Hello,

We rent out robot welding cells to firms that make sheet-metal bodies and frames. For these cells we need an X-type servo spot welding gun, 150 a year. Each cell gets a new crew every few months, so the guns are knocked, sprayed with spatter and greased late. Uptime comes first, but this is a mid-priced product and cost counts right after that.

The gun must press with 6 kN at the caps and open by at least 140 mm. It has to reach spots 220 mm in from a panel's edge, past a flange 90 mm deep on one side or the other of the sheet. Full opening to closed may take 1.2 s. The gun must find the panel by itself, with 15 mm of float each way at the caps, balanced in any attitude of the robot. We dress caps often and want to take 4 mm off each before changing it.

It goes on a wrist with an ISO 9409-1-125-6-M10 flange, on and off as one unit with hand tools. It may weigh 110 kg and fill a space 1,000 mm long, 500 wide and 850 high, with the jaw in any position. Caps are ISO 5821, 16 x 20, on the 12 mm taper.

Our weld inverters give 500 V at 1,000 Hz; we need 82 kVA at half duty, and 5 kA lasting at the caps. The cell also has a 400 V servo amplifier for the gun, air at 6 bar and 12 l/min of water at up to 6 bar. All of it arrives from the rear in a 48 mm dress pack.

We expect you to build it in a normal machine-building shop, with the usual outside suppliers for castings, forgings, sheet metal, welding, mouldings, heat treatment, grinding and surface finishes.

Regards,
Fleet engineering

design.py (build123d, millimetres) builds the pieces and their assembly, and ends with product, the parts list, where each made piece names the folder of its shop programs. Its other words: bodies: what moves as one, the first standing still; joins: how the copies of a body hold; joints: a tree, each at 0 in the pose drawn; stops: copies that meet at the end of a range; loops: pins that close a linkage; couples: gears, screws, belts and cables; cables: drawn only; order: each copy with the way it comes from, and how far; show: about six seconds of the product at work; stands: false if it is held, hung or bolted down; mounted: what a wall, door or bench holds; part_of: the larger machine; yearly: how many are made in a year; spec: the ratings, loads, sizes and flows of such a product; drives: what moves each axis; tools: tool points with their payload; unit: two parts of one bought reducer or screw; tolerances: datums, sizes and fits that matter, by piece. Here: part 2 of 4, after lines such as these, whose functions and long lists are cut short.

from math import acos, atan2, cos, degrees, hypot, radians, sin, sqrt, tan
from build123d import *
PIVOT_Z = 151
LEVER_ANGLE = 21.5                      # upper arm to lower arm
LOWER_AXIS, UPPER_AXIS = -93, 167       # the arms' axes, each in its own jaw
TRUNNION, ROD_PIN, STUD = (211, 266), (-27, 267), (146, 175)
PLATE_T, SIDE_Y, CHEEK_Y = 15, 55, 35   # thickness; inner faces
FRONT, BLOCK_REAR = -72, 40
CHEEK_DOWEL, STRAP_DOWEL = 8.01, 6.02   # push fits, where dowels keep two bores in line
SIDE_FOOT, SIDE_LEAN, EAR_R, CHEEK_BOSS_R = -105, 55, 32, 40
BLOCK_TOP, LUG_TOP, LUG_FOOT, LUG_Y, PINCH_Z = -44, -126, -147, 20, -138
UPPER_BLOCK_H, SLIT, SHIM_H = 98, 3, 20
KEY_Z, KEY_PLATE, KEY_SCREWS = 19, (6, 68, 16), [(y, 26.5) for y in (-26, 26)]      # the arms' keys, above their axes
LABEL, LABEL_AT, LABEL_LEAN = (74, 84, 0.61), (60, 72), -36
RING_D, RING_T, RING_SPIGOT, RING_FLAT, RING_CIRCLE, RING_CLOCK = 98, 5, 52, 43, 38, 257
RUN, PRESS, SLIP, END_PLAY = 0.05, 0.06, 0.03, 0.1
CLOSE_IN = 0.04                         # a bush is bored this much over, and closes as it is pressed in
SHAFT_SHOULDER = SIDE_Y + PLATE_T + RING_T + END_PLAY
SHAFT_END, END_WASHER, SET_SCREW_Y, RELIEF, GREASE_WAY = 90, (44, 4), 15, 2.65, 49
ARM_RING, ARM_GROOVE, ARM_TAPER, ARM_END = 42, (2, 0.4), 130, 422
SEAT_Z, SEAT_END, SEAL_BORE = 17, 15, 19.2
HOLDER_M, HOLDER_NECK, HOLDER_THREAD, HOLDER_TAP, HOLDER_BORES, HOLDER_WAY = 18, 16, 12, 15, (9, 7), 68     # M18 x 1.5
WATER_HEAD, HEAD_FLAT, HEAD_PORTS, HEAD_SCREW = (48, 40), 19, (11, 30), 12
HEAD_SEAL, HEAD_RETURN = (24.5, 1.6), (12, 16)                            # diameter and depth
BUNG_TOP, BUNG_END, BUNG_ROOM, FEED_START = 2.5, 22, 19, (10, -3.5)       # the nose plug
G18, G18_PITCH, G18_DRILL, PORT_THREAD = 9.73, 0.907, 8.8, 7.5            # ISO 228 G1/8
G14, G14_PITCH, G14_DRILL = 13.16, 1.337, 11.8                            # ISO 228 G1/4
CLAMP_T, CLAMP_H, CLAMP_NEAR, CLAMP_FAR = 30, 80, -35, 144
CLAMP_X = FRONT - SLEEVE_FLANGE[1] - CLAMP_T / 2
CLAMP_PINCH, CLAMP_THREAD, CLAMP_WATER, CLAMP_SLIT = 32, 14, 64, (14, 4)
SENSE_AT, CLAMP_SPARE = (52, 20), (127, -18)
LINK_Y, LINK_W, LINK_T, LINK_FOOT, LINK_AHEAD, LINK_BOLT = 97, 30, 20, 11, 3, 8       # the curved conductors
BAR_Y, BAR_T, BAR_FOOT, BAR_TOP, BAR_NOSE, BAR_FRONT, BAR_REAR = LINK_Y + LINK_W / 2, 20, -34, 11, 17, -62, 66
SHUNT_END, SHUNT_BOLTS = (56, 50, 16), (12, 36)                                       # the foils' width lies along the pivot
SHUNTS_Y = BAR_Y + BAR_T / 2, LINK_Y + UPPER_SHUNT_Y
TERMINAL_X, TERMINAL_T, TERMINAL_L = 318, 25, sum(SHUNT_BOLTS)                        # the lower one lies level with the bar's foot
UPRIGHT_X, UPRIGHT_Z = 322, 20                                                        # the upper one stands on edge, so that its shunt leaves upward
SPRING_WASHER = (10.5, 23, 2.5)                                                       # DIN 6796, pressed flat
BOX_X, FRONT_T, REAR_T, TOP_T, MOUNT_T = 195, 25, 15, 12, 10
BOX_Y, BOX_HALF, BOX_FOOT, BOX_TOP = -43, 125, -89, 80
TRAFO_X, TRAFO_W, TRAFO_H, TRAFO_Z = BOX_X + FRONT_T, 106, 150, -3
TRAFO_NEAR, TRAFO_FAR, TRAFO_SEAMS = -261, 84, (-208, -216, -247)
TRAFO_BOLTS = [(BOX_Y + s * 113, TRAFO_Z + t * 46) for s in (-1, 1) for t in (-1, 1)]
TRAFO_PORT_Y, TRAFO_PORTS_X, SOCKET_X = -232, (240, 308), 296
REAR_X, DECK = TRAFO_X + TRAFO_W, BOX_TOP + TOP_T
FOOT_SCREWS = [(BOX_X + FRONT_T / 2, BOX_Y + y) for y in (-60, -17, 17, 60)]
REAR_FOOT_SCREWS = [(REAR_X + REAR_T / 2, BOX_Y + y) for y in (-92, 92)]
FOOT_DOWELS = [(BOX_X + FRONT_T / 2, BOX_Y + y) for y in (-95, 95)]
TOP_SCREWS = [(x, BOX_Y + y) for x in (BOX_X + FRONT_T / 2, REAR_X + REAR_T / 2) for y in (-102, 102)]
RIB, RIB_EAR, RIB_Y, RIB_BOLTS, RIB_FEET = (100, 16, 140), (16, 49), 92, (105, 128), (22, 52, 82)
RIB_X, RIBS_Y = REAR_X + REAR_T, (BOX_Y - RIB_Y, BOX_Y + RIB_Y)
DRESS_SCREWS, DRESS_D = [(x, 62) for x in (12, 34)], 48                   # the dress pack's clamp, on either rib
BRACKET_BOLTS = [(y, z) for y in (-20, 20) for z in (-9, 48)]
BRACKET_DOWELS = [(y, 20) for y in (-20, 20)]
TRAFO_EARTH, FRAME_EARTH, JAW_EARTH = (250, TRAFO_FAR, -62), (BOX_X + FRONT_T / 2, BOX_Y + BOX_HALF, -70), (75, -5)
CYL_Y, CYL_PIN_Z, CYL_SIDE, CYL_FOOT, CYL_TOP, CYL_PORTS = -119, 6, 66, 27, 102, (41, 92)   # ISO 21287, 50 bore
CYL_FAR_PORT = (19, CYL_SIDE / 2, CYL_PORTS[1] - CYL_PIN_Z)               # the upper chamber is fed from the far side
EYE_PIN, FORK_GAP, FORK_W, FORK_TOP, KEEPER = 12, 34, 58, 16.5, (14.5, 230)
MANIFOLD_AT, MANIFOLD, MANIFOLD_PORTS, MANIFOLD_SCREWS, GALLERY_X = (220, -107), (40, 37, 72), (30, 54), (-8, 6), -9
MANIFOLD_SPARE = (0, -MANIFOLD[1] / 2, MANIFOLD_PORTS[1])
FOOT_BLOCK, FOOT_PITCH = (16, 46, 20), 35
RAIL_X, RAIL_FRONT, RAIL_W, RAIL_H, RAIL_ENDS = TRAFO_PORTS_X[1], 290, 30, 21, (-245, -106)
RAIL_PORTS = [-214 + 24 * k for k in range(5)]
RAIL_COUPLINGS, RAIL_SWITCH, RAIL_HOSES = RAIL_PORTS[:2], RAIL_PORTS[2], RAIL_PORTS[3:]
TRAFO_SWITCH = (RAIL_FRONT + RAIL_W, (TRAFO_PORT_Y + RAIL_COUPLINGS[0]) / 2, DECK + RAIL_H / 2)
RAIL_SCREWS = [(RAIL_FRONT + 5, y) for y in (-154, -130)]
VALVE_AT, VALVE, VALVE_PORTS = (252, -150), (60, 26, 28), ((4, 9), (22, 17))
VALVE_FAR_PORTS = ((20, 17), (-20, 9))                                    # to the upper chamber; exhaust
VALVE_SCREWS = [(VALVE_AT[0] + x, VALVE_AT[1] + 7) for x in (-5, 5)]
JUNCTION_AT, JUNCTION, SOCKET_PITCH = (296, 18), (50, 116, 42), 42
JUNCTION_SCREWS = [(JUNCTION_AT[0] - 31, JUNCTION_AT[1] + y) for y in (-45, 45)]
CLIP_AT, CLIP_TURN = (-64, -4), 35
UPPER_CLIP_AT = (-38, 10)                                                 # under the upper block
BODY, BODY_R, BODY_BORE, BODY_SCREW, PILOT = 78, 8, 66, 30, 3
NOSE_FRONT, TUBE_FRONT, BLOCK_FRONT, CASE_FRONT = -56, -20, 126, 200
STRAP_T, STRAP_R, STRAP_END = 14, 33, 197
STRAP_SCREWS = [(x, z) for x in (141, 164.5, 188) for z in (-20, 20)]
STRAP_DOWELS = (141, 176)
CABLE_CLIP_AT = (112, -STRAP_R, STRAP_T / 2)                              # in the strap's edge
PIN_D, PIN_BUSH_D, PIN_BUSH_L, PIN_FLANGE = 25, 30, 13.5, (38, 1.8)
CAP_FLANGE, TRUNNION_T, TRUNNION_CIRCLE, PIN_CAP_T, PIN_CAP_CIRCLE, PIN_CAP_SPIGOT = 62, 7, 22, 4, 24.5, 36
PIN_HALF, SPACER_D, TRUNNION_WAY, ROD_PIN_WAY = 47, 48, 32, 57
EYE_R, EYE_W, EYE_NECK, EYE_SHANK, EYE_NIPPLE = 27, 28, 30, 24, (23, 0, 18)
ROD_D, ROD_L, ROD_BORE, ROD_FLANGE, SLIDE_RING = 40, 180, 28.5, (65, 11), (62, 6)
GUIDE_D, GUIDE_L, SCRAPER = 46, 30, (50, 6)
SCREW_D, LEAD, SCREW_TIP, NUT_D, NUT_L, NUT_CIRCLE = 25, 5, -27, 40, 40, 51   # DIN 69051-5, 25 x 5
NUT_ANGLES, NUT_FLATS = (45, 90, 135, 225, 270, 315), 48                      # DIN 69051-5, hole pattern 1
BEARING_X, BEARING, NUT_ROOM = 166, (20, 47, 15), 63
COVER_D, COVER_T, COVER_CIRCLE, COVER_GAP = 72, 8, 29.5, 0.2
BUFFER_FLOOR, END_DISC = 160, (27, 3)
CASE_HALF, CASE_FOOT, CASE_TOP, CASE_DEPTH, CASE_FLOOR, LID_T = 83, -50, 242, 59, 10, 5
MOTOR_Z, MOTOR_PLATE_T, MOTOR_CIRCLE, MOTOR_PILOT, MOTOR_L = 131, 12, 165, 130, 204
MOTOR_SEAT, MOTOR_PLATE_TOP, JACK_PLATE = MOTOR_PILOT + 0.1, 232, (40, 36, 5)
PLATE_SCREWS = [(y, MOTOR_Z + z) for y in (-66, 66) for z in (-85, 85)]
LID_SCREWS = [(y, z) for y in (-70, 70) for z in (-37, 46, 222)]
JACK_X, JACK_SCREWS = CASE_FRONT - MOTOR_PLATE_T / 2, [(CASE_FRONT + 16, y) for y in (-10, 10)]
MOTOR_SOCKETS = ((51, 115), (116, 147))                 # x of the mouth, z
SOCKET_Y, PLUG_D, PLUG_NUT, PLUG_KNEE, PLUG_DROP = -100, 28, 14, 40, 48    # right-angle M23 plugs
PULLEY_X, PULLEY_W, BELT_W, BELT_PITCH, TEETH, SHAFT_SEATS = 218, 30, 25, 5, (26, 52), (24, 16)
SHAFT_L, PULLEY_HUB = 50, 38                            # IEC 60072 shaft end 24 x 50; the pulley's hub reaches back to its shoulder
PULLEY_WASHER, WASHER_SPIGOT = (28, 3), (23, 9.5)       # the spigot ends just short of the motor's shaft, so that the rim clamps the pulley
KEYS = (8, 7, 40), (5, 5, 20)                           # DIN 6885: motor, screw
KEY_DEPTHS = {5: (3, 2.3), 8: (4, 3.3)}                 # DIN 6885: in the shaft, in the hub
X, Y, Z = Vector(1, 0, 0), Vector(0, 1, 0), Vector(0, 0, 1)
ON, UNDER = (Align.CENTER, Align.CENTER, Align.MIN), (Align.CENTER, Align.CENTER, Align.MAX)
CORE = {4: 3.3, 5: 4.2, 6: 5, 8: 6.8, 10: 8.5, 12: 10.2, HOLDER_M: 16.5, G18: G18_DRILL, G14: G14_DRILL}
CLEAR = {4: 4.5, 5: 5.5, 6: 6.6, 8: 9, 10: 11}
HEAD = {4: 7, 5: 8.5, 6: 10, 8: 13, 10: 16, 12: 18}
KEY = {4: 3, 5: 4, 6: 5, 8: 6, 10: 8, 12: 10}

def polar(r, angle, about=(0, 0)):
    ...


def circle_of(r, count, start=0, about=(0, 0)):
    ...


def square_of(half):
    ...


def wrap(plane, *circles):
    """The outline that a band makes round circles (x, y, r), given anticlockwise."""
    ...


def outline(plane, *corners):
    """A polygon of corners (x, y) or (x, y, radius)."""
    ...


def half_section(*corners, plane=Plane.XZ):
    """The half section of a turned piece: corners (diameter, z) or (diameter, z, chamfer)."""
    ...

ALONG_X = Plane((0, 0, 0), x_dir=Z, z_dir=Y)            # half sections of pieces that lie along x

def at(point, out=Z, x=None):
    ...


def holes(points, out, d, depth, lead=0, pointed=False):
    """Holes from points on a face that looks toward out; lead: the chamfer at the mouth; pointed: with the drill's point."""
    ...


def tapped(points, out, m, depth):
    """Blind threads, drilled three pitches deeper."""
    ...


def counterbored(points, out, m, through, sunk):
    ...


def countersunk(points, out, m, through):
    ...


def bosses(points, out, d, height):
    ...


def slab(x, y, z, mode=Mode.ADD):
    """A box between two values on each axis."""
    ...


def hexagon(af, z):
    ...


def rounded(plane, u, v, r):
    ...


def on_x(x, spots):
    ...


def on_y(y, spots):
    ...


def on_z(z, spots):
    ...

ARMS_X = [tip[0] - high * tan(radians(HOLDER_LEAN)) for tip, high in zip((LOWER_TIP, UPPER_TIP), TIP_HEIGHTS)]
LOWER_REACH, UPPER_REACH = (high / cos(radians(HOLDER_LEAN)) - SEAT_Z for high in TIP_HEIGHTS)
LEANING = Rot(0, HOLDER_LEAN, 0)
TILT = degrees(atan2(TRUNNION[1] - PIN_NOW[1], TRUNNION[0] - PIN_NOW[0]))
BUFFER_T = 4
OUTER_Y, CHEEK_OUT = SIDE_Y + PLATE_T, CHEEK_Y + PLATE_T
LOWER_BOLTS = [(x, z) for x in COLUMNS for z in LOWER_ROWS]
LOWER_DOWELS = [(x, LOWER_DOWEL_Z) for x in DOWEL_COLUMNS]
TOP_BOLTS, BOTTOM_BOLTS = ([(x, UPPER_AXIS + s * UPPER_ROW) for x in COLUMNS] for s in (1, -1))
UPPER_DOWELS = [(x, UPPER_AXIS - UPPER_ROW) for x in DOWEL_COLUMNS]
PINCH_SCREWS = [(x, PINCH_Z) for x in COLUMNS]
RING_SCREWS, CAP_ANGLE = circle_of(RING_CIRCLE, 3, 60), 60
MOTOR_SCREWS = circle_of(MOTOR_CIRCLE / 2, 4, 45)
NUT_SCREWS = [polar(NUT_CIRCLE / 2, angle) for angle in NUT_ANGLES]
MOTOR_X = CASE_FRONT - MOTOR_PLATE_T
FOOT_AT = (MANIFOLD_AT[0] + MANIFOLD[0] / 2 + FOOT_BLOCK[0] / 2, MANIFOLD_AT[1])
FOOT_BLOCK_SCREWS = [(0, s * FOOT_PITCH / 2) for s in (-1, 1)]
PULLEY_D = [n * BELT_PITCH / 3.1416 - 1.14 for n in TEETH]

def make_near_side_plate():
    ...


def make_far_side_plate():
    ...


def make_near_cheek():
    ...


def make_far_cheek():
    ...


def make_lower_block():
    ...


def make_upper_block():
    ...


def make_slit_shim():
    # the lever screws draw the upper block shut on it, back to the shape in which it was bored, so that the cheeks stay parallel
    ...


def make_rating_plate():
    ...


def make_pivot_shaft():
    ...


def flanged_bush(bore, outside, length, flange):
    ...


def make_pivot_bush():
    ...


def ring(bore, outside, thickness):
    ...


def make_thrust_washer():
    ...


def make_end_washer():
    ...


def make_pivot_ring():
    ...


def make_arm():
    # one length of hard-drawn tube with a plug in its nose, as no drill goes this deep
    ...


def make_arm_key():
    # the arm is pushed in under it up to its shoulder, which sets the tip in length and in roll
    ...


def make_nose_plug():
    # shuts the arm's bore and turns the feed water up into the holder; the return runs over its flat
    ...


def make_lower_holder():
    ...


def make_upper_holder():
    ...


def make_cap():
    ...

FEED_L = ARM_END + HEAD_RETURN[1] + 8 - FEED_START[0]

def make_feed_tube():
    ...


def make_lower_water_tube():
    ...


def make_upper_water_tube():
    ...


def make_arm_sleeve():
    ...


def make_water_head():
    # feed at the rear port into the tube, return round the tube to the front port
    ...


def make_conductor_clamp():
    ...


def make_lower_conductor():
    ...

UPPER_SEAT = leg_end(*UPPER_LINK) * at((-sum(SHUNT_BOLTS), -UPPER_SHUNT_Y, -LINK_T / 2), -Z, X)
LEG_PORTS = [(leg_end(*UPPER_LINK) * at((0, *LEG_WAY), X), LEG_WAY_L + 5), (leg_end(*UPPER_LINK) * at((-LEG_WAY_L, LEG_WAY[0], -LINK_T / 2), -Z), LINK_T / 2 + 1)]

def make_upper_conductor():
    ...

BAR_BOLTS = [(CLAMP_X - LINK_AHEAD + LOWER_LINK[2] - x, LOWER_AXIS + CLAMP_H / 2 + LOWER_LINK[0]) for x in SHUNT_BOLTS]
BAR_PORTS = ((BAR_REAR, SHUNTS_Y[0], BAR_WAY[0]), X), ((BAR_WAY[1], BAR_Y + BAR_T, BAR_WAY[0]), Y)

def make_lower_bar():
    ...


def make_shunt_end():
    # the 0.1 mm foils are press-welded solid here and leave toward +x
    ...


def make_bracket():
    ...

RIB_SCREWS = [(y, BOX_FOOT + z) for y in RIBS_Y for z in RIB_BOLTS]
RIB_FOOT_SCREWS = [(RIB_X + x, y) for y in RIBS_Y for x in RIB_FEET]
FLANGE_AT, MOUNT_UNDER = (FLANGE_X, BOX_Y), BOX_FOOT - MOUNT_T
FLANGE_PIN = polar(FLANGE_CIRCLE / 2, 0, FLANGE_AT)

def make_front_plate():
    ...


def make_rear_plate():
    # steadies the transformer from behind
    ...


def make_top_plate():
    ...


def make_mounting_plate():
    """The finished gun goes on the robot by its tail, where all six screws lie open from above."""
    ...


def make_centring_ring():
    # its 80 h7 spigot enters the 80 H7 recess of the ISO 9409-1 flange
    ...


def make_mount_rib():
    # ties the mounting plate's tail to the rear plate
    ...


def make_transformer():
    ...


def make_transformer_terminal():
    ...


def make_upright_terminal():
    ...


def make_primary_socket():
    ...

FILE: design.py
# ================================================================ water and air
def make_water_manifold():
    (a, b, h), (low, high), x = MANIFOLD, MANIFOLD_PORTS, GALLERY_X
    with BuildPart() as block:
        Box(a, b, h, align=ON)
        for point, out, depth in (((x, 0, h), Z, h - low), ((x, -b / 2, low), -Y, b), ((x, b / 2, low), Y, 9), ((x, b / 2, high), Y, b / 2), (MANIFOLD_SPARE, -Y, b / 2)):
            holes([point], out, G18, 9)
            holes([point], out, G18_DRILL, depth)
        holes([(a / 2, 0, high)], X, G14, 12)           # the inlet
        holes([(a / 2, 0, high)], X, G14_DRILL, a / 2 - x, pointed=True)
        counterbored([(-a / 2, y, FOOT_BLOCK[2] / 2) for y in MANIFOLD_SCREWS], -X, 5, a, 6)
    return block.part


def make_manifold_foot():
    a, b, h = FOOT_BLOCK
    with BuildPart() as block:
        Box(a, b, h, align=ON)
        holes(on_z(h, FOOT_BLOCK_SCREWS), Z, CLEAR[5], h)
        holes([(-a / 2, y, h / 2) for y in MANIFOLD_SCREWS], -X, 5, a)
    return block.part


def make_return_rail():
    """Two galleries, the transformer's and the arms'; the water of each passes its own flow sensor on the way to its own coupling."""
    top, middle = DECK + RAIL_H, DECK + RAIL_H / 2
    with BuildPart() as rail:
        slab((RAIL_FRONT, RAIL_FRONT + RAIL_W), RAIL_ENDS, (DECK, top))
        ends = [([(RAIL_X, y, middle)], out) for y, out in zip(RAIL_ENDS, (-Y, Y))]
        for (points, out), coupling in zip(ends, RAIL_COUPLINGS):
            holes(points, out, G18_DRILL, abs(points[0][1] - coupling) - 2, pointed=True)
        for points, out in (*ends, ([(RAIL_X, y, top) for y in RAIL_PORTS], Z), ([(RAIL_X, TRAFO_PORT_Y, DECK)], -Z), ([TRAFO_SWITCH], X)):
            holes(points, out, G18, PORT_THREAD)
            holes(points, out, G18_DRILL, 12.5)
        holes(on_z(top, RAIL_SCREWS), Z, CLEAR[5], RAIL_H)
    return rail.part


def fitting(af, high, steps, bore=5):
    """A G1/8 fitting: hexagon af by high, then (diameter, to height) steps."""
    with BuildPart() as piece:
        Cylinder(G18 / 2, 6, align=UNDER)
        extrude(hexagon(af, 0), high)
        for d, to in steps:
            Cylinder(d / 2, to, align=ON)
        if bore:
            holes([(0, 0, -6)], -Z, bore, 60)
    return piece.part


FITTING_H, TALL_H, ELBOW = 20, 33, (12, 16)


def make_hose_fitting(bore=5):
    return fitting(14, 6, [(12, FITTING_H - 6), (10, FITTING_H)], bore)


def make_tube_fitting():
    return make_hose_fitting(bore=4)


def make_tall_fitting():
    return fitting(14, 5, [(12, TALL_H - 5), (10, TALL_H)])


def make_water_coupling():
    return fitting(17, 4, [(16, 11), (13, 13)], bore=6)


def make_inlet_coupling():
    with BuildPart() as piece:
        Cylinder(G14 / 2, 9, align=UNDER)
        extrude(hexagon(19, 0), 6)
        Cylinder(9, 20, align=ON)
        holes([(0, 0, 20)], Z, 9, 29)
    return piece.part


def make_stem_socket():
    return fitting(14, 6, [(13, 14)], bore=8)


def make_stem_adaptor():
    with BuildPart() as piece:
        Cylinder(G18 / 2, 6, align=UNDER)
        extrude(hexagon(13, 0), 5)
        Cylinder(4, 17, align=ON)
        holes([(0, 0, 17)], Z, 5, 23)
    return piece.part


def make_silencer():
    return fitting(13, 3, [(11, 6)], bore=0)


def make_port_plug():
    with BuildPart() as plug:
        Cylinder(G18 / 2, 6, align=UNDER)
        Cylinder(7, 3, align=ON)
        extrude(hexagon(5, 3), -5, mode=Mode.SUBTRACT)
    return plug.part


def make_elbow():
    up, out = ELBOW
    with BuildPart() as piece:
        Cylinder(G18 / 2, 6, align=UNDER)
        extrude(hexagon(13, 0), 5)
        Cylinder(6, up + 6, align=ON)
        bosses([(0, 0, up)], X, 11, out)
        holes([(0, 0, -6)], -Z, 5, up + 9)
        holes([(out, 0, up)], X, 4.5, out)
    return piece.part


def make_throttle_elbow():
    with BuildPart() as piece:
        add(make_elbow())
        extrude(hexagon(9, ELBOW[0] + 6), 3)                            # lock nut and needle
        bosses([(0, 0, ELBOW[0] + 6)], Z, 5, 7)
        bosses([(0, 0, ELBOW[0] + 13)], Z, 9, 4)
    return piece.part


def make_air_fitting():
    return fitting(13, 6, [(12, 12)], bore=4)


def make_flow_switch():
    with BuildPart() as switch:
        Cylinder(G18 / 2, 6, align=UNDER)
        extrude(hexagon(17, 0), 4)
        Cylinder(8, 14, align=ON)
        Cylinder(2, 12, align=UNDER)                    # its probe stands in the stream
    return switch.part


def make_equaliser_valve():
    a, b, h = VALVE
    with BuildPart() as valve:
        extrude(rounded(Plane.XY, (-a / 2, a / 2), (-b / 2, b / 2), 2), h)
        extrude(rounded(Plane.XY.offset(h), (-a / 2, -11), (-b / 2 + 2, b / 2 - 2), 3), 22)       # coil and plug
        bosses([(20, 2, h)], Z, 18, 21)                                                            # pressure sensor
        holes([(x - VALVE_AT[0], y - VALVE_AT[1], h) for x, y in VALVE_SCREWS], Z, CLEAR[5], h)
        holes(on_y(-b / 2, VALVE_PORTS), -Y, G18, 8)
        holes(on_y(b / 2, VALVE_FAR_PORTS), Y, G18, 8)
    return valve.part


JUNCTION_GLANDS, SIDE_GLANDS_X, AIR_INLET = [(-12, 12), (-12, 42), (12, 42), (12, 12)], (-16, 0, 16), (0, -16, JUNCTION[2] + 10)


def make_junction_box():
    # the dress pack's M23 sockets for motor, resolver and signals and its air inlet look to the rear, as the water inlet does
    a, b, h = JUNCTION
    with BuildPart() as box:
        extrude(rounded(Plane.XY, (-a / 2, a / 2), (-b / 2, b / 2), 3), h)
        slab((-a / 2 - 12, 0), (-b / 2 + 4, b / 2 - 4), (0, 4))
        holes([(x - JUNCTION_AT[0], y - JUNCTION_AT[1], 4) for x, y in JUNCTION_SCREWS], Z, CLEAR[5], 4)
        sockets = [(a / 2, k * SOCKET_PITCH, 26) for k in (-1, 0, 1)]
        bosses(sockets, X, 23, 22)
        holes([Vector(p) + X * 22 for p in sockets], X, 19, 12)
        bosses([(*AIR_INLET[:2], h)], Z, 16, 18)
        bosses([AIR_INLET], X, 14, 26)
        holes([Vector(AIR_INLET) + X * 26], X, 8, 16)
        bosses(on_z(h, JUNCTION_GLANDS), Z, 15, 8)
        bosses([(x, -b / 2, 26) for x in SIDE_GLANDS_X], -Y, 12, 8)
    return box.part


def make_dress_clamp():
    # takes the pull of the robot's dress pack
    (front, z), (rear, _) = DRESS_SCREWS
    x, centre = rear + 12, DRESS_D / 2 + 20
    with BuildPart() as clamp:
        slab((front - 10, x + 12), (0, 10), (z - 12, z + 42))
        slab((x - 12, x + 12), (0, centre + DRESS_D / 2 + 14), (z + 12, z + 42))
        bosses([(x, centre, z + 12)], Z, DRESS_D + 16, 30)
        holes([(x, centre, z + 42)], Z, DRESS_D, 30)
        holes(on_y(10, DRESS_SCREWS), Y, CLEAR[8], 10)
    return clamp.part


CLIP_EYE = (15, 15)


def make_hose_clip():
    with BuildPart() as clip:
        slab((-7, CLIP_EYE[0] + 4), (-5, 5), (0, 3))
        slab((CLIP_EYE[0] - 2, CLIP_EYE[0] + 2), (-2.5, 2.5), (0, CLIP_EYE[1]))
        bosses([(CLIP_EYE[0], -2.5, CLIP_EYE[1])], Y, 20, 5)
        holes([(CLIP_EYE[0], 2.5, CLIP_EYE[1])], Y, 17, 5)
        holes([(0, 0, 3)], Z, CLEAR[5], 3)
    return clip.part


# ================================================================ actuator
def body_section(x):
    return rounded(Plane.YZ.offset(x), (-BODY / 2, BODY / 2), (-BODY / 2, BODY / 2), BODY_R)


def make_actuator_nose():
    with BuildPart() as nose:
        extrude(body_section(NOSE_FRONT), TUBE_FRONT - NOSE_FRONT)
        bosses([(TUBE_FRONT, 0, 0)], X, BODY_BORE - RUN, PILOT)
        holes([(TUBE_FRONT + PILOT, 0, 0)], X, GUIDE_D, GUIDE_L, lead=1)
        holes([(NOSE_FRONT, 0, 0)], -X, SCRAPER[0], SCRAPER[1], lead=0.5)
        holes([(NOSE_FRONT, 0, 0)], -X, ROD_D + 2, TUBE_FRONT - NOSE_FRONT)
        counterbored(on_x(NOSE_FRONT, square_of(BODY_SCREW)), -X, 6, TUBE_FRONT - NOSE_FRONT, 6)
    return nose.part


def make_actuator_tube():
    with BuildPart() as tube:
        extrude(body_section(TUBE_FRONT), BLOCK_FRONT - TUBE_FRONT)
        holes([(BLOCK_FRONT, 0, 0)], X, BODY_BORE, BLOCK_FRONT - TUBE_FRONT, lead=1)
        holes([(TUBE_FRONT, 0, 0)], -X, BODY_BORE, 2, lead=1)
        tapped(on_x(TUBE_FRONT, square_of(BODY_SCREW)), -X, 6, 17)
        tapped(on_x(BLOCK_FRONT, square_of(BODY_SCREW)), X, 6, 20)
    return tube.part


def make_bearing_block():
    with BuildPart() as block:
        extrude(body_section(BLOCK_FRONT), CASE_FRONT - BLOCK_FRONT)
        bosses([(BLOCK_FRONT, 0, 0)], -X, BODY_BORE - RUN, PILOT)
        mouth = [(BLOCK_FRONT - PILOT, 0, 0)]
        holes(mouth, -X, NUT_ROOM, 11)
        holes(mouth, -X, 44, BUFFER_FLOOR - BLOCK_FRONT + PILOT)
        holes([(CASE_FRONT, 0, 0)], X, 34, CASE_FRONT - BLOCK_FRONT)
        holes([(CASE_FRONT, 0, 0)], X, BEARING[1], CASE_FRONT - BEARING_X, lead=1)
        holes(on_x(CASE_FRONT, square_of(BODY_SCREW)), X, CLEAR[6], CASE_FRONT - BLOCK_FRONT)
        tapped(on_x(CASE_FRONT, circle_of(COVER_CIRCLE, 4)), X, 6, 14)
        for side in (-1, 1):
            tapped(on_y(side * BODY / 2, STRAP_SCREWS), Y * side, 8, 16.5)
            holes([(x, side * BODY / 2, 0) for x in STRAP_DOWELS], Y * side, 6, 8.5)
    return block.part


def make_bearing_cover():
    nose = BEARING_X + 2 * BEARING[2] - CASE_FRONT
    with BuildPart() as cover:
        revolve(half_section((39, nose), (BEARING[1] - RUN, nose, 0.5), (BEARING[1] - RUN, COVER_GAP), (COVER_D - RUN, COVER_GAP), (COVER_D - RUN, COVER_T, 1), (39, COVER_T)), Axis.Z)
        holes(on_z(COVER_T, circle_of(COVER_CIRCLE, 4)), Z, CLEAR[6], COVER_T)
    return cover.part


def make_strap():
    """Its inner face lies on z = 0."""
    with BuildPart() as strap:
        extrude(wrap(Plane.XY, (0, 0, STRAP_R), (STRAP_END - 2, 2 - STRAP_R, 2), (STRAP_END - 2, STRAP_R - 2, 2)), STRAP_T)
        holes([(0, 0, STRAP_T)], Z, PIN_BUSH_D, STRAP_T, lead=0.5)
        counterbored(on_z(STRAP_T, STRAP_SCREWS), Z, 8, STRAP_T, 8)
        holes([(x, 0, 0) for x in STRAP_DOWELS], -Z, STRAP_DOWEL, 8.5)
        tapped([CABLE_CLIP_AT], -Y, 5, 9)
    return strap.part


def make_pin_bush():
    return flanged_bush(PIN_D, PIN_BUSH_D, PIN_BUSH_L, PIN_FLANGE)


def make_trunnion_pin():
    tip = -PLATE_T - PIN_BUSH_L - 1.5
    with BuildPart() as pin:
        revolve(half_section((0, tip), (PIN_D - RUN, tip, 1), (PIN_D - RUN, -PLATE_T), (PIN_BUSH_D - RUN, -PLATE_T, 0.5), (PIN_BUSH_D - RUN, 0), (CAP_FLANGE, 0),
                             (CAP_FLANGE, TRUNNION_T, 1), (0, TRUNNION_T)), Axis.Z)
        counterbored(on_z(TRUNNION_T, circle_of(TRUNNION_CIRCLE, 3, CAP_ANGLE)), Z, 6, TRUNNION_T, 4)
        holes([(0, 0, TRUNNION_T)], Z, 6, 8)
        holes([(0, 0, TRUNNION_T)], Z, CORE[6], TRUNNION_WAY)            # grease way
        holes([(0, PIN_D / 2, tip + 7)], Y, 3, PIN_D / 2)
    return pin.part


def make_pin_cap():
    floor = PIN_HALF - CHEEK_OUT
    with BuildPart() as cap:
        revolve(half_section((0, floor), (PIN_D, floor), (PIN_D, -PLATE_T, 0.5), (PIN_CAP_SPIGOT - SLIP, -PLATE_T, 0.5), (PIN_CAP_SPIGOT - SLIP, 0), (CAP_FLANGE, 0),
                             (CAP_FLANGE, PIN_CAP_T), (0, PIN_CAP_T)), Axis.Z)
        countersunk(on_z(PIN_CAP_T, circle_of(PIN_CAP_CIRCLE, 3, CAP_ANGLE)), Z, 5, PIN_CAP_T)
        holes([(0, 0, PIN_CAP_T)], Z, CLEAR[8], PLATE_T)                 # to drive the pin out
    return cap.part


def make_rod_pin():
    tip = -CHEEK_OUT - PIN_HALF + 1
    with BuildPart() as pin:
        revolve(half_section((0, tip), (PIN_D - RUN, tip, 1), (PIN_D - RUN, -PLATE_T), (PIN_CAP_SPIGOT - SLIP, -PLATE_T, 0.5), (PIN_CAP_SPIGOT - SLIP, 0), (CAP_FLANGE, 0),
                             (CAP_FLANGE, PIN_CAP_T), (0, PIN_CAP_T)), Axis.Z)
        countersunk(on_z(PIN_CAP_T, circle_of(PIN_CAP_CIRCLE, 3, CAP_ANGLE)), Z, 5, PIN_CAP_T)
        holes([(0, 0, PIN_CAP_T)], Z, 8, 9)
        holes([(0, 0, PIN_CAP_T)], Z, CORE[8], ROD_PIN_WAY)              # grease way to the gap between the eye's bushes
        holes([(0, PIN_D / 2, -CHEEK_OUT)], Y, 3, PIN_D / 2)
    return pin.part


SPACER_Y = EYE_W / 2 + PIN_FLANGE[1] + END_PLAY


def make_pin_spacer():
    return ring(25.5, SPACER_D, CHEEK_Y - SPACER_Y - 2 * END_PLAY)


def make_rod_eye():
    end, waist = EYE_NECK + EYE_SHANK, sqrt(EYE_R ** 2 - ROD_D ** 2 / 4)
    with BuildPart() as eye:
        with BuildSketch(ALONG_X):
            with BuildLine():
                Polyline((0, -EYE_R), (0, end), (13.8, end), (15, end - 1.2), (15, EYE_NECK + RELIEF), (13.8, EYE_NECK + RELIEF), (13.8, EYE_NECK), (ROD_D / 2, EYE_NECK), (ROD_D / 2, waist))
                ThreePointArc((ROD_D / 2, waist), (EYE_R, 0), (0, -EYE_R))
            make_face()
        revolve(axis=Axis.X)                            # shank M30 x 1.5
        for side in (-1, 1):
            slab((-EYE_R, SPACER_D / 2 + 1), (side * EYE_W / 2, side * EYE_R), (-EYE_R, EYE_R), Mode.SUBTRACT)
        holes([(0, EYE_W / 2, 0)], Y, PIN_BUSH_D, EYE_W, lead=0.5)
        holes([(0, -EYE_W / 2, 0)], -Y, PIN_BUSH_D, 1, lead=0.5)
        # with the jaw wide open, grease goes from the nipple through the shank and along the hollow rod into the ball nut
        holes([Vector(EYE_NIPPLE) + Z * 8], Z, 11, 8)
        holes([EYE_NIPPLE], Z, 6, 7)
        holes([EYE_NIPPLE], Z, CORE[6], EYE_NIPPLE[2] + 3, pointed=True)
        holes([(end, 0, 0)], X, 4, end - EYE_NIPPLE[0])
    return eye.part


def make_push_rod():
    d, flange = ROD_D - RUN, ROD_L - ROD_FLANGE[1]
    groove = flange + (ROD_FLANGE[1] - SLIDE_RING[1]) / 2
    with BuildPart() as rod:
        revolve(half_section((30, 0), (d, 0, 1), (d, flange), (ROD_FLANGE[0], flange), (ROD_FLANGE[0], groove), (SLIDE_RING[0], groove), (SLIDE_RING[0], groove + SLIDE_RING[1]),
                             (ROD_FLANGE[0], groove + SLIDE_RING[1]), (ROD_FLANGE[0], ROD_L), (NUT_D, ROD_L, 0.5), (NUT_D, ROD_L - 6), (ROD_BORE, ROD_L - 6),
                             (ROD_BORE, EYE_SHANK + 3), (30, EYE_SHANK + 3), plane=ALONG_X), Axis.X)   # M30 x 1.5 for the eye
        holes(on_x(ROD_L, NUT_SCREWS), X, 6, ROD_FLANGE[1])
    return rod.part


def make_slide_ring():
    with BuildPart() as band:
        add(ring(SLIDE_RING[0], BODY_BORE - 0.1, SLIDE_RING[1] - 0.2))
        slab((0, BODY_BORE), (-1.5, 1.5), (0, SLIDE_RING[1]), Mode.SUBTRACT)
    return band.part


def make_guide_bush():
    with BuildPart() as bush:
        revolve(half_section((ROD_D + CLOSE_IN, 0, 1), (GUIDE_D + PRESS, 0, 1), (GUIDE_D + PRESS, GUIDE_L), (ROD_D + CLOSE_IN, GUIDE_L, 1)), Axis.Z)
    return bush.part


def make_scraper():
    with BuildPart() as seal:
        revolve(half_section((SCRAPER[0], 0), (SCRAPER[0], SCRAPER[1]), (44, SCRAPER[1]), (42, SCRAPER[1] + 1), (ROD_D, SCRAPER[1] + 1), (42, 3), (42, 0)), Axis.Z)
    return seal.part


def make_buffer():
    return ring(30, 43, BUFFER_T)


def make_end_disc():
    return ring(CLEAR[6], *END_DISC)


def make_pulley_washer():
    (rim, thick), (spigot, deep) = PULLEY_WASHER, WASHER_SPIGOT
    with BuildPart() as washer:
        revolve(half_section((CLEAR[8], -deep), (spigot, -deep, 0.5), (spigot, 0), (rim, 0), (rim, thick), (CLEAR[8], thick)), Axis.Z)
    return washer.part


def keyway(x, k):
    width, _, length = KEYS[k]
    with BuildSketch(Plane.XY.offset(SHAFT_SEATS[k] / 2 - KEY_DEPTHS[width][0])) as sketch:
        with Locations((x, 0)):
            SlotOverall(length, width)
    return sketch.sketch


def make_ball_screw():
    end, seat = PULLEY_X + PULLEY_W - 0.5, SHAFT_SEATS[1]
    with BuildPart() as screw:
        revolve(half_section((0, SCREW_TIP), (SCREW_D, SCREW_TIP, 1), (SCREW_D, BUFFER_FLOOR), (28, BUFFER_FLOOR), (28, BEARING_X), (BEARING[0], BEARING_X),
                             (BEARING[0], CASE_FRONT + 8), (19, CASE_FRONT + 8), (19, PULLEY_X), (seat, PULLEY_X), (seat, end, 0.5), (0, end), plane=ALONG_X), Axis.X)
        extrude(keyway(PULLEY_X + PULLEY_W / 2, 1), 5, mode=Mode.SUBTRACT)
        holes([(SCREW_TIP, 0, 0)], -X, 6, 16)
        holes([(end, 0, 0)], X, 6, 16)
    return screw.part


def make_ball_nut():
    with BuildPart() as nut:
        revolve(half_section((SCREW_D + 0.1, -5.5), (NUT_D - SLIP, -5.5, 0.5), (NUT_D - SLIP, 0), (62, 0), (62, 10), (NUT_D, 10), (NUT_D, NUT_L), (SCREW_D + 0.1, NUT_L), plane=ALONG_X), Axis.X)
        holes(on_x(10, NUT_SCREWS), X, CLEAR[6], 10)
        for side in (-1, 1):
            slab((0, 10), (side * NUT_FLATS / 2, side * NUT_D), (-NUT_D, NUT_D), Mode.SUBTRACT)
    return nut.part


def make_bearing_inner():
    with BuildPart() as race:
        add(ring(BEARING[0], 29, BEARING[2]))
        with Locations((0, 0, BEARING[2] / 2)), PolarLocations(16.75, 14):
            Sphere(3.2)
    return race.part


def make_bearing_outer():
    with BuildPart() as race:
        add(ring(38, BEARING[1], BEARING[2]))
        with Locations((0, 0, BEARING[2] / 2)):
            Torus(16.75, 3.25, mode=Mode.SUBTRACT)
    return race.part


def make_locknut():
    with BuildPart() as nut:
        revolve(half_section((20, 0), (26, 0), (32, 1.5), (32, 8), (20, 8)), Axis.Z)
        with PolarLocations(16, 4):
            Box(4, 4, 8, align=ON, mode=Mode.SUBTRACT)
    return nut.part


def parallel_key(width, high, length):
    with BuildPart() as key:
        with BuildSketch():
            SlotOverall(length, width)
        extrude(amount=high)
    return key.part


def pulley(k):
    """HTD 5M, along x; the small one has flanges and a hub."""
    d, bore, key, rim = PULLEY_D[k], SHAFT_SEATS[k], KEYS[k][0], (PULLEY_W - BELT_W) / 2 - 1
    hub = PULLEY_X - MOTOR_X
    with BuildPart() as wheel:
        with BuildSketch(Plane.YZ):
            Circle(d / 2)
            with PolarLocations(d / 2 - 0.5, TEETH[k]):
                Circle(1.55, mode=Mode.SUBTRACT)
        extrude(amount=PULLEY_W)
        if k == 0:
            bosses([(0, 0, 0), (PULLEY_W - rim, 0, 0)], X, d + 5, rim)
            bosses([(0, 0, 0)], -X, PULLEY_HUB, hub)
        holes([(PULLEY_W, 0, 0)], X, bore, PULLEY_W + hub)
        slab((-hub, PULLEY_W), (-key / 2, key / 2), (0, bore / 2 + KEY_DEPTHS[key][1]), Mode.SUBTRACT)
    return wheel.part


def make_motor_pulley():
    return pulley(0)


def make_screw_pulley():
    return pulley(1)


def make_belt():
    with BuildPart() as belt:
        extrude(wrap(Plane.YZ, (0, 0, PULLEY_D[1] / 2 + 1.7), (0, MOTOR_Z, PULLEY_D[0] / 2 + 1.7)), BELT_W)
        extrude(wrap(Plane.YZ, (0, 0, PULLEY_D[1] / 2), (0, MOTOR_Z, PULLEY_D[0] / 2)), BELT_W, mode=Mode.SUBTRACT)
    return belt.part


def case_outline(x):
    return rounded(Plane.YZ.offset(x), (-CASE_HALF, CASE_HALF), (CASE_FOOT, CASE_TOP), 5)


def make_belt_case():
    rear, wall = CASE_FRONT + CASE_DEPTH, CASE_HALF - 6
    half = [(58, CASE_FOOT + 5), (58, -25), (wall, -25), (wall, 32), (56, 32), (56, 60), (wall, 60), (wall, 202), (56, 202), (56, CASE_TOP - 14)]
    with BuildPart() as case:
        extrude(case_outline(CASE_FRONT), CASE_DEPTH)
        room = outline(Plane.YZ.offset(rear), *[(y, z, 8.5) for y, z in half], *[(-y, z, 8.5) for y, z in half[::-1]])
        extrude(room, CASE_DEPTH - CASE_FLOOR, dir=-X, mode=Mode.SUBTRACT)
        holes([(CASE_FRONT, 0, 0)], -X, COVER_D, CASE_FLOOR, lead=1)
        holes([(CASE_FRONT, 0, MOTOR_Z)], -X, 50, CASE_FLOOR)
        holes(on_x(CASE_FRONT, square_of(BODY_SCREW)), -X, CLEAR[6], CASE_FLOOR)
        tapped(on_x(CASE_FRONT, PLATE_SCREWS), -X, 8, 18)
        tapped(on_x(rear, LID_SCREWS), X, 5, 13)
        holes(on_z(CASE_TOP, JACK_SCREWS), Z, 5, 15)
    return case.part


def make_case_lid():
    rear = CASE_FRONT + CASE_DEPTH
    with BuildPart() as lid:
        extrude(case_outline(rear), LID_T)
        countersunk(on_x(rear + LID_T, LID_SCREWS), X, 5, LID_T)
    return lid.part


def make_motor_plate():
    half = [(42, 46, 7), (56, 34, 4), (CASE_HALF - 4, 34, 6), (CASE_HALF - 4, MOTOR_PLATE_TOP, 6)]
    with BuildPart() as plate:
        extrude(outline(Plane.YZ.offset(MOTOR_X), *half, *[(-y, z, r) for y, z, r in half[::-1]]), MOTOR_PLATE_T, dir=X)
        holes([(MOTOR_X, 0, MOTOR_Z)], -X, MOTOR_SEAT, MOTOR_PLATE_T, lead=1)
        holes([(MOTOR_X, y, MOTOR_Z + z) for y, z in MOTOR_SCREWS], -X, 10, MOTOR_PLATE_T)
        with BuildSketch(Plane.YZ.offset(MOTOR_X)):
            with Locations(*PLATE_SCREWS):
                SlotOverall(14, CLEAR[8], rotation=90)                                # to tension the belt
        extrude(amount=MOTOR_PLATE_T, mode=Mode.SUBTRACT)
        tapped([(JACK_X, 0, MOTOR_PLATE_TOP)], Z, 6, 20)
    return plate.part


def make_jack_plate():
    a, b, h = JACK_PLATE
    with BuildPart() as plate:
        extrude(rounded(Plane.XY.offset(CASE_TOP), (JACK_X - 8, JACK_X - 8 + a), (-b / 2, b / 2), 4), h)
        holes([(JACK_X, 0, CASE_TOP + h)], Z, CLEAR[6], h)
        countersunk(on_z(CASE_TOP + h, JACK_SCREWS), Z, 5, h)
    return plate.part


def make_motor():
    """The origin is the middle of its flange; pilot 130, bolt circle 165."""
    quarter = [(69, 36, 3), (45, 50, 6), (36, 75, 3)]
    half = [(y, -z, r) for y, z, r in quarter[::-1]] + quarter
    with BuildPart() as motor:
        extrude(outline(Plane.YZ.offset(-MOTOR_L), *half, *[(-y, -z, r) for y, z, r in half]), MOTOR_L - 12, dir=X)
        for side in (-1, 1):                            # the end cover's facets
            extrude(outline(Plane.XZ, (-MOTOR_L, side * 50), (-MOTOR_L + 9, side * 76), (-MOTOR_L, side * 76)), 70, both=True, mode=Mode.SUBTRACT)
        for x in (-MOTOR_L + 16, -MOTOR_L + 78, -48):   # seams of cover, brake and end shield
            slab((x, x + 1.5), (-70, 70), (-76, 76), Mode.SUBTRACT)
            extrude(outline(Plane.YZ.offset(x), *[(s * y * 0.98, s * z * 0.98) for s in (1, -1) for y, z, _ in half]), 1.5, dir=X)
        extrude(rounded(Plane.YZ.offset(-12), (-77, 77), (-77, 77), 22), 12)
        holes(on_x(0, MOTOR_SCREWS), X, CLEAR[10], 12)
        revolve(half_section((0, 0), (MOTOR_PILOT - SLIP, 0), (MOTOR_PILOT - SLIP, 3.5, 0.5), (0, 3.5), plane=ALONG_X), Axis.X)
        revolve(half_section((0, -MOTOR_L), (42, -MOTOR_L), (42, -MOTOR_L - 4), (35, -MOTOR_L - 4), (33, -MOTOR_L - 22, 2), (0, -MOTOR_L - 22), plane=ALONG_X), Axis.X)
        for x, z in MOTOR_SOCKETS:                      # angled sockets M23 x 1: resolver, power
            x, z = x - MOTOR_X, z - MOTOR_Z
            slab((x - 46, x - 18), (-68, -73), (z - 14, z + 14))
            bosses([(x - 32, -68, z)], -Y, 24, -68 - SOCKET_Y + 4)
            revolve(half_section((0, x - 46), (25, x - 46, 5), (25, x), (23, x), (23, x + 8), (0, x + 8), plane=ALONG_X).moved(Pos(0, SOCKET_Y, z)), Axis((0, SOCKET_Y, z), X))
        slab((-84, -52), (-68, -69.6), (-22, 0))        # rating plate
        bosses([(-28, -68, 0)], -Y, 18, 2.5)            # blanking cap
        holes([(3.5, 0, 0)], X, 60, 3.5)
        holes([(3.5, 0, 0)], X, 42, 6)
        holes([(3.5, 0, 0)], X, 30.1, 150)
    return motor.part


def make_motor_shaft():
    # its shoulder lies level with the flange
    with BuildPart() as shaft:
        revolve(half_section((0, -146.4), (30, -146.4), (30, 0), (SHAFT_SEATS[0], 0), (SHAFT_SEATS[0], SHAFT_L, 0.5), (0, SHAFT_L), plane=ALONG_X), Axis.X)
        extrude(keyway(SHAFT_L / 2, 0), 6, mode=Mode.SUBTRACT)
        holes([(SHAFT_L, 0, 0)], X, 8, 21)
    return shaft.part

def make_plug_nut():
    with BuildPart() as nut:
        revolve(half_section((23, 0), (PLUG_D, 0, 1), (PLUG_D, PLUG_NUT, 1), (19, PLUG_NUT), (19, 11), (23, 11)), Axis.Z)
    return nut.part


def make_motor_plug():
    """The shell; its cable leaves along +x."""
    with BuildPart() as plug:
        revolve(half_section((0, 8), (22, 8), (22, 11), (18.8, 11), (18.8, PLUG_NUT + 0.2), (26, PLUG_NUT + 0.2), (26, PLUG_KNEE + 14, 4), (0, PLUG_KNEE + 14)), Axis.Z)
        bosses([(0, 0, PLUG_KNEE)], X, 24, PLUG_DROP - 10)
        bosses([(0, 0, PLUG_KNEE)], X, 20, PLUG_DROP)
    return plug.part


# ================================================================ standard parts
def cap_screw(m, length):
    with BuildPart() as screw:
        revolve(half_section((0, -length), (m, -length, 0.5), (m, 0), (HEAD[m], 0), (HEAD[m], m, m / 10), (0, m)), Axis.Z)
        extrude(hexagon(KEY[m], m), -0.55 * m, mode=Mode.SUBTRACT)
    return screw.part


def sunk_screw(m, length):
    with BuildPart() as screw:
        revolve(half_section((0, -length), (m, -length, 0.5), (m, -0.62 * m), (2.24 * m, 0), (0, 0)), Axis.Z)
        extrude(hexagon(KEY[m] - 1, 0), -0.44 * m, mode=Mode.SUBTRACT)
    return screw.part


def set_screw(m, length):
    with BuildPart() as screw:
        revolve(half_section((0, -length), (m, -length, 0.6), (m, 0), (0, 0)), Axis.Z)
        extrude(hexagon(m / 2, 0), -m / 2, mode=Mode.SUBTRACT)
    return screw.part


def nut(m, af, high):
    with BuildPart() as piece:
        extrude(hexagon(af, 0), high)
        revolve(half_section((m, 0), (af, 0), (1.2 * af, 0.06 * af), (1.2 * af, high - 0.06 * af), (af, high), (m, high)), Axis.Z, mode=Mode.INTERSECT)
    return piece.part


def hex_screw(m, length, af, high):
    with BuildPart() as screw:
        add(nut(m, af, high))
        revolve(half_section((0, -length), (m, -length, 0.6), (m, high), (0, high)), Axis.Z)
    return screw.part


def dowel(d, length):
    with BuildPart() as pin:
        revolve(half_section((0, 0), (d, 0, d / 10), (d, length, d / 10), (0, length)), Axis.Z)
    return pin.part


def o_ring(bore, cord):
    with BuildPart() as seal:
        Torus((bore + cord) / 2, cord / 2)
    return seal.part


NIPPLE_HEAD = (4.5, 0), (4.5, 5), (6.5, 6), (6.5, 7.5), (4, 9), (0, 9)


def grease_nipple(m):
    with BuildPart() as nipple:
        revolve(half_section((0, -5), (m, -5), (m, 0), *NIPPLE_HEAD), Axis.Z)
        extrude(hexagon(m + 1, 0), 3)
    return nipple.part


def make_angled_nipple():
    # the lower bar stands before the pivot's far end, so this one is greased from the rear
    with BuildPart() as nipple:
        Cylinder(3, 5, align=UNDER)
        Box(9, 9, 13, align=ON)
        revolve(half_section((0, 0), *NIPPLE_HEAD, plane=ALONG_X).moved(Pos(4, 0, 8.5)), Axis((0, 0, 8.5), X))
    return nipple.part


def lock_nut(m, af, high):
    with BuildPart() as piece:
        add(nut(m, af, high))
        revolve(half_section((m, high), (af - 1, high), (af - 1, high + 3, 1), (m, high + 3)), Axis.Z)
    return piece.part


# ================================================================ frames
GUN = Pos(0, 0, PIVOT_Z)
LEVER = GUN * Rot(0, LEVER_ANGLE, 0)
DRIVE = GUN * Pos(TRUNNION[0], 0, TRUNNION[1]) * Rot(0, -TILT, 0)
ARMS = GUN * Pos(ARMS_X[0], 0, LOWER_AXIS), LEVER * Pos(ARMS_X[1], 0, UPPER_AXIS) * Rot(180, 0, 0)
HOLDERS = [arm * LEANING for arm in ARMS]
FEED_TUBES = [arm * at(on_y(0, [FEED_START])[0], (FEED_L - 4, 0, -FEED_START[1])) for arm in ARMS]
ARM_KEYS = GUN * Pos(BLOCK_REAR, 0, LOWER_AXIS), LEVER * Pos(BLOCK_REAR, 0, UPPER_AXIS)
CLAMPS = GUN * Pos(CLAMP_X, 0, LOWER_AXIS), LEVER * Pos(CLAMP_X, 0, UPPER_AXIS)
WATER_HEADS = [arm * Pos(ARM_END, 0, 0) * Rot(-90, 0, 0) for arm in ARMS]
LINKS = CLAMPS[0] * Pos(0, LINK_Y, CLAMP_H / 2), CLAMPS[1] * Pos(0, LINK_Y, -CLAMP_H / 2) * Rot(180, 0, 0)
SHUNT_ENDS = [GUN * at((BAR_REAR - SHUNT_END[0], SHUNTS_Y[0], BAR_FOOT), -Z, X), GUN * at((TERMINAL_X, SHUNTS_Y[0], BAR_FOOT), -Z, -X),
              LINKS[1] * UPPER_SEAT, GUN * at((UPRIGHT_X, SHUNTS_Y[1], UPRIGHT_Z), X, Z)]
SHUNT_SCREWS = [place * Pos(x, 0, SHUNT_END[2]) for place in SHUNT_ENDS for x in SHUNT_BOLTS]
BAR_SCREWS = [GUN * at(p, Y) for p in on_y(BAR_Y + BAR_T, BAR_BOLTS)]
CYLINDER = GUN * Pos(STUD[0], CYL_Y, CYL_PIN_Z)
MANIFOLD_PLACE, VALVE_PLACE, JUNCTION_PLACE, FOOT_PLACE = (GUN * Pos(*p, DECK) for p in (MANIFOLD_AT, VALVE_AT, JUNCTION_AT, FOOT_AT))
RIBS = [GUN * Pos(RIB_X, y, BOX_FOOT) for y in RIBS_Y]
DRESS_CLAMP = RIBS[1] * Pos(0, RIB[1] / 2, 0)
MOTOR = DRIVE * Pos(MOTOR_X, 0, MOTOR_Z)
SIDES = (-1, 1)
RINGS = [GUN * at((0, s * OUTER_Y, 0), Y * s, on_y(0, [polar(1, RING_CLOCK)])[0]) for s in SIDES]
TRUNNIONS = [GUN * at((TRUNNION[0], s * OUTER_Y, TRUNNION[1]), Y * s, X) for s in SIDES]
PIN_CAPS = [LEVER * at((ROD_PIN[0], s * CHEEK_OUT, ROD_PIN[1]), Y * s, X) for s in SIDES]
STRAPS = [DRIVE * at((0, s * BODY / 2, 0), Y * s, X) for s in SIDES]
CLIPS = [GUN * Pos(*CLIP_AT, BLOCK_TOP) * Rot(0, 0, CLIP_TURN), LEVER * at((*UPPER_CLIP_AT, UPPER_AXIS - UPPER_BLOCK_H / 2), -Z, -Y), STRAPS[1] * at(CABLE_CLIP_AT, -Y, X)]
TRAFO_TOP, RAIL_TOP = TRAFO_Z + TRAFO_H / 2, DECK + RAIL_H
HOSE_FITTINGS = ([WATER_HEADS[0] * Pos(x, 0, HEAD_FLAT) for x in HEAD_PORTS] + [LINKS[1] * port for port, _ in LEG_PORTS]
                 + [MANIFOLD_PLACE * at((GALLERY_X, MANIFOLD[1] / 2, z), Y) for z in MANIFOLD_PORTS] + [GUN * at(*BAR_PORTS[0])])
TUBE_FITTINGS = [MANIFOLD_PLACE * at((GALLERY_X, -MANIFOLD[1] / 2, MANIFOLD_PORTS[0]), -Y), GUN * Pos(TRAFO_PORTS_X[0], TRAFO_PORT_Y, TRAFO_TOP)]
TALL_FITTINGS = [GUN * Pos(RAIL_X, y, RAIL_TOP) for y in RAIL_HOSES]
WATER_ELBOWS = [CLAMPS[0] * at((0, CLAMP_WATER, CLAMP_H / 2), Z, -Y), CLAMPS[0] * at((0, CLAMP_WATER, -CLAMP_H / 2), -Z, X), GUN * at(*BAR_PORTS[1], -Z),
                CLAMPS[1] * at((0, CLAMP_WATER, CLAMP_H / 2), Z, (2, 1, 0)), CLAMPS[1] * at((0, CLAMP_WATER, -CLAMP_H / 2), -Z, -Y),
                WATER_HEADS[1] * at((HEAD_PORTS[0], 0, HEAD_FLAT), Z, (1, 4, 0)), WATER_HEADS[1] * at((HEAD_PORTS[1], 0, HEAD_FLAT), Z, (-1, -2, 0))]
THROTTLE = CYLINDER * at((0, -CYL_SIDE / 2, CYL_PORTS[0] - CYL_PIN_Z), -Y, (1, 0, 2))
AIR_FITTING, SILENCER = (VALVE_PLACE * at(p, Y) for p in on_y(VALVE[1] / 2, VALVE_FAR_PORTS))
FLOW_SWITCHES = GUN * Pos(RAIL_X, RAIL_SWITCH, RAIL_TOP), GUN * at(TRAFO_SWITCH, X, Y)
PORT_PLUGS = ([GUN * at((RAIL_X, y, DECK + RAIL_H / 2), Y * s) for y, s in zip(RAIL_ENDS, SIDES)] + [MANIFOLD_PLACE * Pos(GALLERY_X, 0, MANIFOLD[2])]
              + [CYLINDER * at((0, -CYL_SIDE / 2, CYL_PORTS[1] - CYL_PIN_Z), -Y), MANIFOLD_PLACE * at(MANIFOLD_SPARE, -Y)])
AIR_ELBOWS = [CYLINDER * at(CYL_FAR_PORT, Y, (3, 0, 1)),
              VALVE_PLACE * at((VALVE_PORTS[0][0], -VALVE[1] / 2, VALVE_PORTS[0][1]), -Y, -X),
              VALVE_PLACE * at((VALVE_PORTS[1][0], -VALVE[1] / 2, VALVE_PORTS[1][1]), -Y, (1, 0, 3))]
EARTH_POINTS = [TRAFO_EARTH, FRAME_EARTH, *on_y(OUTER_Y, [JAW_EARTH])]
RESOLVER_PLUG, MOTOR_PLUG = (DRIVE * at((x, SOCKET_Y, z), X, -Z) for x, z in MOTOR_SOCKETS)


def each(frame, points, out, piece):
    return [frame * at(p, out) * piece for p in points]


if __name__ == "__main__":
    pivot_bush, pin_bush, nipple, end_disc = make_pivot_bush(), make_pin_bush(), grease_nipple(6), make_end_disc()
    washer8, washer10, dowel8 = ring(8.4, 16, 1.6), ring(10.5, 20, 2), dowel(8, 20)
    m5x16, m6x16, m8x25, m10x30, m10x40 = sunk_screw(5, 16), cap_screw(6, 16), cap_screw(8, 25), cap_screw(10, 30), cap_screw(10, 40)
    pulley_end, fork_near = PULLEY_X + PULLEY_W, CYL_Y - FORK_W / 2
    screw_ends = DRIVE * at((SCREW_TIP, 0, 0), -X), DRIVE * at((pulley_end, 0, 0), X)
    assembly = Compound(children=[
        GUN * make_mounting_plate(),  # Mounting plate-1
        GUN * make_front_plate(),  # Front plate-1
        GUN * make_rear_plate(),  # Rear plate-1
        GUN * make_top_plate(),  # Top plate-1
        GUN * make_bracket(),  # Bracket-1
        *each(GUN, on_x(BOX_X - 10, BRACKET_DOWELS), X, dowel8),  # Bracket dowel
        *each(GUN, on_x(TRAFO_X - 11, BRACKET_BOLTS), X, m10x30),  # Bracket screw
        *each(GUN, on_z(MOUNT_UNDER, FOOT_SCREWS), -Z, m10x30),  # Foot screw
        *each(GUN, on_z(MOUNT_UNDER, FOOT_DOWELS), Z, dowel8),  # Foot dowel
        *each(GUN, on_z(MOUNT_UNDER, REAR_FOOT_SCREWS + RIB_FOOT_SCREWS), -Z, sunk_screw(8, 25)),  # Rear foot screw
        GUN * Pos(*FLANGE_AT, MOUNT_UNDER) * make_centring_ring(),  # Centring ring-1
        GUN * at((*FLANGE_PIN, BOX_FOOT), -Z) * dowel(10, 20),  # Flange dowel-1
        *[place * make_mount_rib() for place in RIBS],  # Mount rib
        *each(GUN, on_x(RIB_X + RIB_EAR[0], RIB_SCREWS), X, m10x30),  # Rib screw
        DRESS_CLAMP * make_dress_clamp(),  # Dress pack clamp-1
        *each(DRESS_CLAMP, on_y(10, DRESS_SCREWS), Y, m8x25),  # Dress clamp screw
        *each(GUN, on_z(DECK, TOP_SCREWS), Z, m8x25),  # Top screw
        GUN * make_transformer(),  # Transformer-1
        GUN * make_transformer_terminal(),  # Transformer terminal-1
        GUN * make_upright_terminal(),  # Upright terminal-1
        GUN * at((SOCKET_X, TRAFO_NEAR, TRAFO_Z), -Y, X) * make_primary_socket(),  # Primary socket-1
        *each(GUN, on_x(BOX_X, TRAFO_BOLTS), -X, m10x40),  # Transformer screw
        *each(GUN, on_x(REAR_X + REAR_T, TRAFO_BOLTS), X, m10x30),  # Rear plate screw
        GUN * at((0, 0, 0), Y, X) * make_pivot_shaft(),  # Pivot shaft-1
        *each(GUN, [(0, s * SET_SCREW_Y, 24) for s in SIDES], Z, set_screw(6, 10)),  # Shaft set screw
        *[GUN * at((0, s * (CHEEK_OUT + END_PLAY), 0), Y * s) * make_thrust_washer() for s in SIDES],  # Thrust washer
        *[GUN * at((0, s * SHAFT_SHOULDER, 0), Y * s) * make_end_washer() for s in SIDES],  # End washer
        *[GUN * at((0, s * (SHAFT_SHOULDER + END_WASHER[1]), 0), Y * s) * nut(20, 30, 10) for s in SIDES],  # Pivot nut
        GUN * at((0, -SHAFT_END, 0), -Y) * nipple,  # Pivot nipple-1
        GUN * at((0, SHAFT_END, 0), Y, X) * make_angled_nipple(),  # Angled nipple-1
        GUN * Pos(0, -SIDE_Y, 0) * Rot(90, 0, SIDE_LEAN) * make_near_side_plate(),  # Near side plate-1
        GUN * Pos(0, OUTER_Y, 0) * Rot(90, 0, SIDE_LEAN) * make_far_side_plate(),  # Far side plate-1
        GUN * at(on_y(-OUTER_Y, [LABEL_AT])[0], -Y, X) * Rot(0, 0, LABEL_LEAN) * make_rating_plate(),  # Rating plate-1
        *[place * make_pivot_ring() for place in RINGS],  # Pivot ring
        *[screw for place in RINGS for screw in each(place, on_z(RING_T, RING_SCREWS), Z, m5x16)],  # Ring screw
        *[GUN * at((0, s * y, 0), Y * -s) * pivot_bush for y in (SIDE_Y, CHEEK_Y) for s in SIDES],  # Pivot bush
        GUN * make_lower_block(),  # Lower block-1
        *[pin for s in SIDES for pin in each(GUN, on_y(s * (SIDE_Y - 12), LOWER_DOWELS), Y * s, dowel8)],  # Block dowel
        *[screw for s in SIDES for screw in each(GUN, on_y(s * OUTER_Y, LOWER_BOLTS), Y * s, m10x30)],  # Block screw
        *each(GUN, on_y(6 - LUG_Y, PINCH_SCREWS), -Y, cap_screw(8, 30)),  # Pinch screw
        *[place * make_hose_clip() for place in CLIPS],  # Hose clip
        *[place * Pos(0, 0, 3) * cap_screw(5, 10) for place in CLIPS],  # Clip screw
        LEVER * make_near_cheek(),  # Near cheek-1
        LEVER * make_far_cheek(),  # Far cheek-1
        LEVER * make_upper_block(),  # Upper block-1
        LEVER * make_slit_shim(),  # Slit shim-1
        *[pin for s in SIDES for pin in each(LEVER, on_y(s * (CHEEK_Y - 12), UPPER_DOWELS), Y * s, dowel8)],  # Cheek dowel
        *[bolt for s, row in ((-1, TOP_BOLTS), (1, BOTTOM_BOLTS)) for bolt in each(LEVER, on_y(s * (CHEEK_OUT - 9), row), Y * s, cap_screw(10, 90))],  # Lever screw
        *[place * make_arm_sleeve() for place in (GUN * Pos(FRONT, 0, LOWER_AXIS), LEVER * Pos(FRONT, 0, UPPER_AXIS) * Rot(180, 0, 0))],  # Arm sleeve
        *[place * make_arm() for place in ARMS],  # Arm
        *[place * make_arm_key() for place in ARM_KEYS],  # Arm key
        *[screw for place in ARM_KEYS for screw in each(place, on_x(KEY_PLATE[0], KEY_SCREWS), X, m5x16)],  # Arm key screw
        *[place * make_nose_plug() for place in ARMS],  # Nose plug
        *[place * make_feed_tube() for place in FEED_TUBES],  # Feed tube
        *[place * Pos(0, 0, SEAT_Z - RELIEF / 2) * o_ring(HOLDER_NECK, 2) for place in HOLDERS],  # Holder O-ring
        HOLDERS[0] * Pos(0, 0, SEAT_Z) * make_lower_holder(),  # Lower holder-1
        HOLDERS[1] * Pos(0, 0, SEAT_Z) * make_upper_holder(),  # Upper holder-1
        *[place * Pos(0, 0, SEAT_Z + reach) * make_cap() for place, reach in zip(HOLDERS, (LOWER_REACH, UPPER_REACH))],  # Electrode cap
        HOLDERS[0] * make_lower_water_tube(),  # Lower water tube-1
        HOLDERS[1] * make_upper_water_tube(),  # Upper water tube-1
        *[place * at((HEAD_SEAL[1] / 2, 0, 0), X) * o_ring(20, 2) for place in WATER_HEADS],  # Water head O-ring
        *[place * make_water_head() for place in WATER_HEADS],  # Water head
        *[screw for place in WATER_HEADS for screw in each(place, on_x(WATER_HEAD[1], square_of(HEAD_SCREW)), X, cap_screw(5, 50))],  # Water head screw
        *[place * make_conductor_clamp() for place in CLAMPS],  # Conductor clamp
        *[place * Pos(0, CLAMP_PINCH, CLAMP_H / 2 - 9) * cap_screw(8, 70) for place in CLAMPS],  # Clamp screw
        *[place * at((-CLAMP_T / 2, *SENSE_AT), -X) * cap_screw(4, 6) for place in CLAMPS],  # Sense screw
        LINKS[0] * make_lower_conductor(),  # Lower conductor-1
        LINKS[1] * make_upper_conductor(),  # Upper conductor-1
        *[bolt for place in LINKS for bolt in each(place, [(0, s * LINK_BOLT, -CLAMP_H) for s in SIDES], -Z, cap_screw(8, 90))],  # Conductor screw
        GUN * make_lower_bar(),  # Lower bar-1
        *[place * Pos(0, 0, SPRING_WASHER[2]) * m10x40 for place in BAR_SCREWS],  # Bar screw
        *[place * make_shunt_end() for place in SHUNT_ENDS],  # Shunt end
        *[place * Pos(0, 0, SPRING_WASHER[2]) * cap_screw(10, 35) for place in SHUNT_SCREWS],  # Shunt screw
        *[place * ring(*SPRING_WASHER) for place in SHUNT_SCREWS + BAR_SCREWS],  # Spring washer
        *[place * make_trunnion_pin() for place in TRUNNIONS],  # Trunnion pin
        *[screw for place in TRUNNIONS for screw in each(place, on_z(TRUNNION_T - 4, circle_of(TRUNNION_CIRCLE, 3, CAP_ANGLE)), Z, m6x16)],  # Trunnion screw
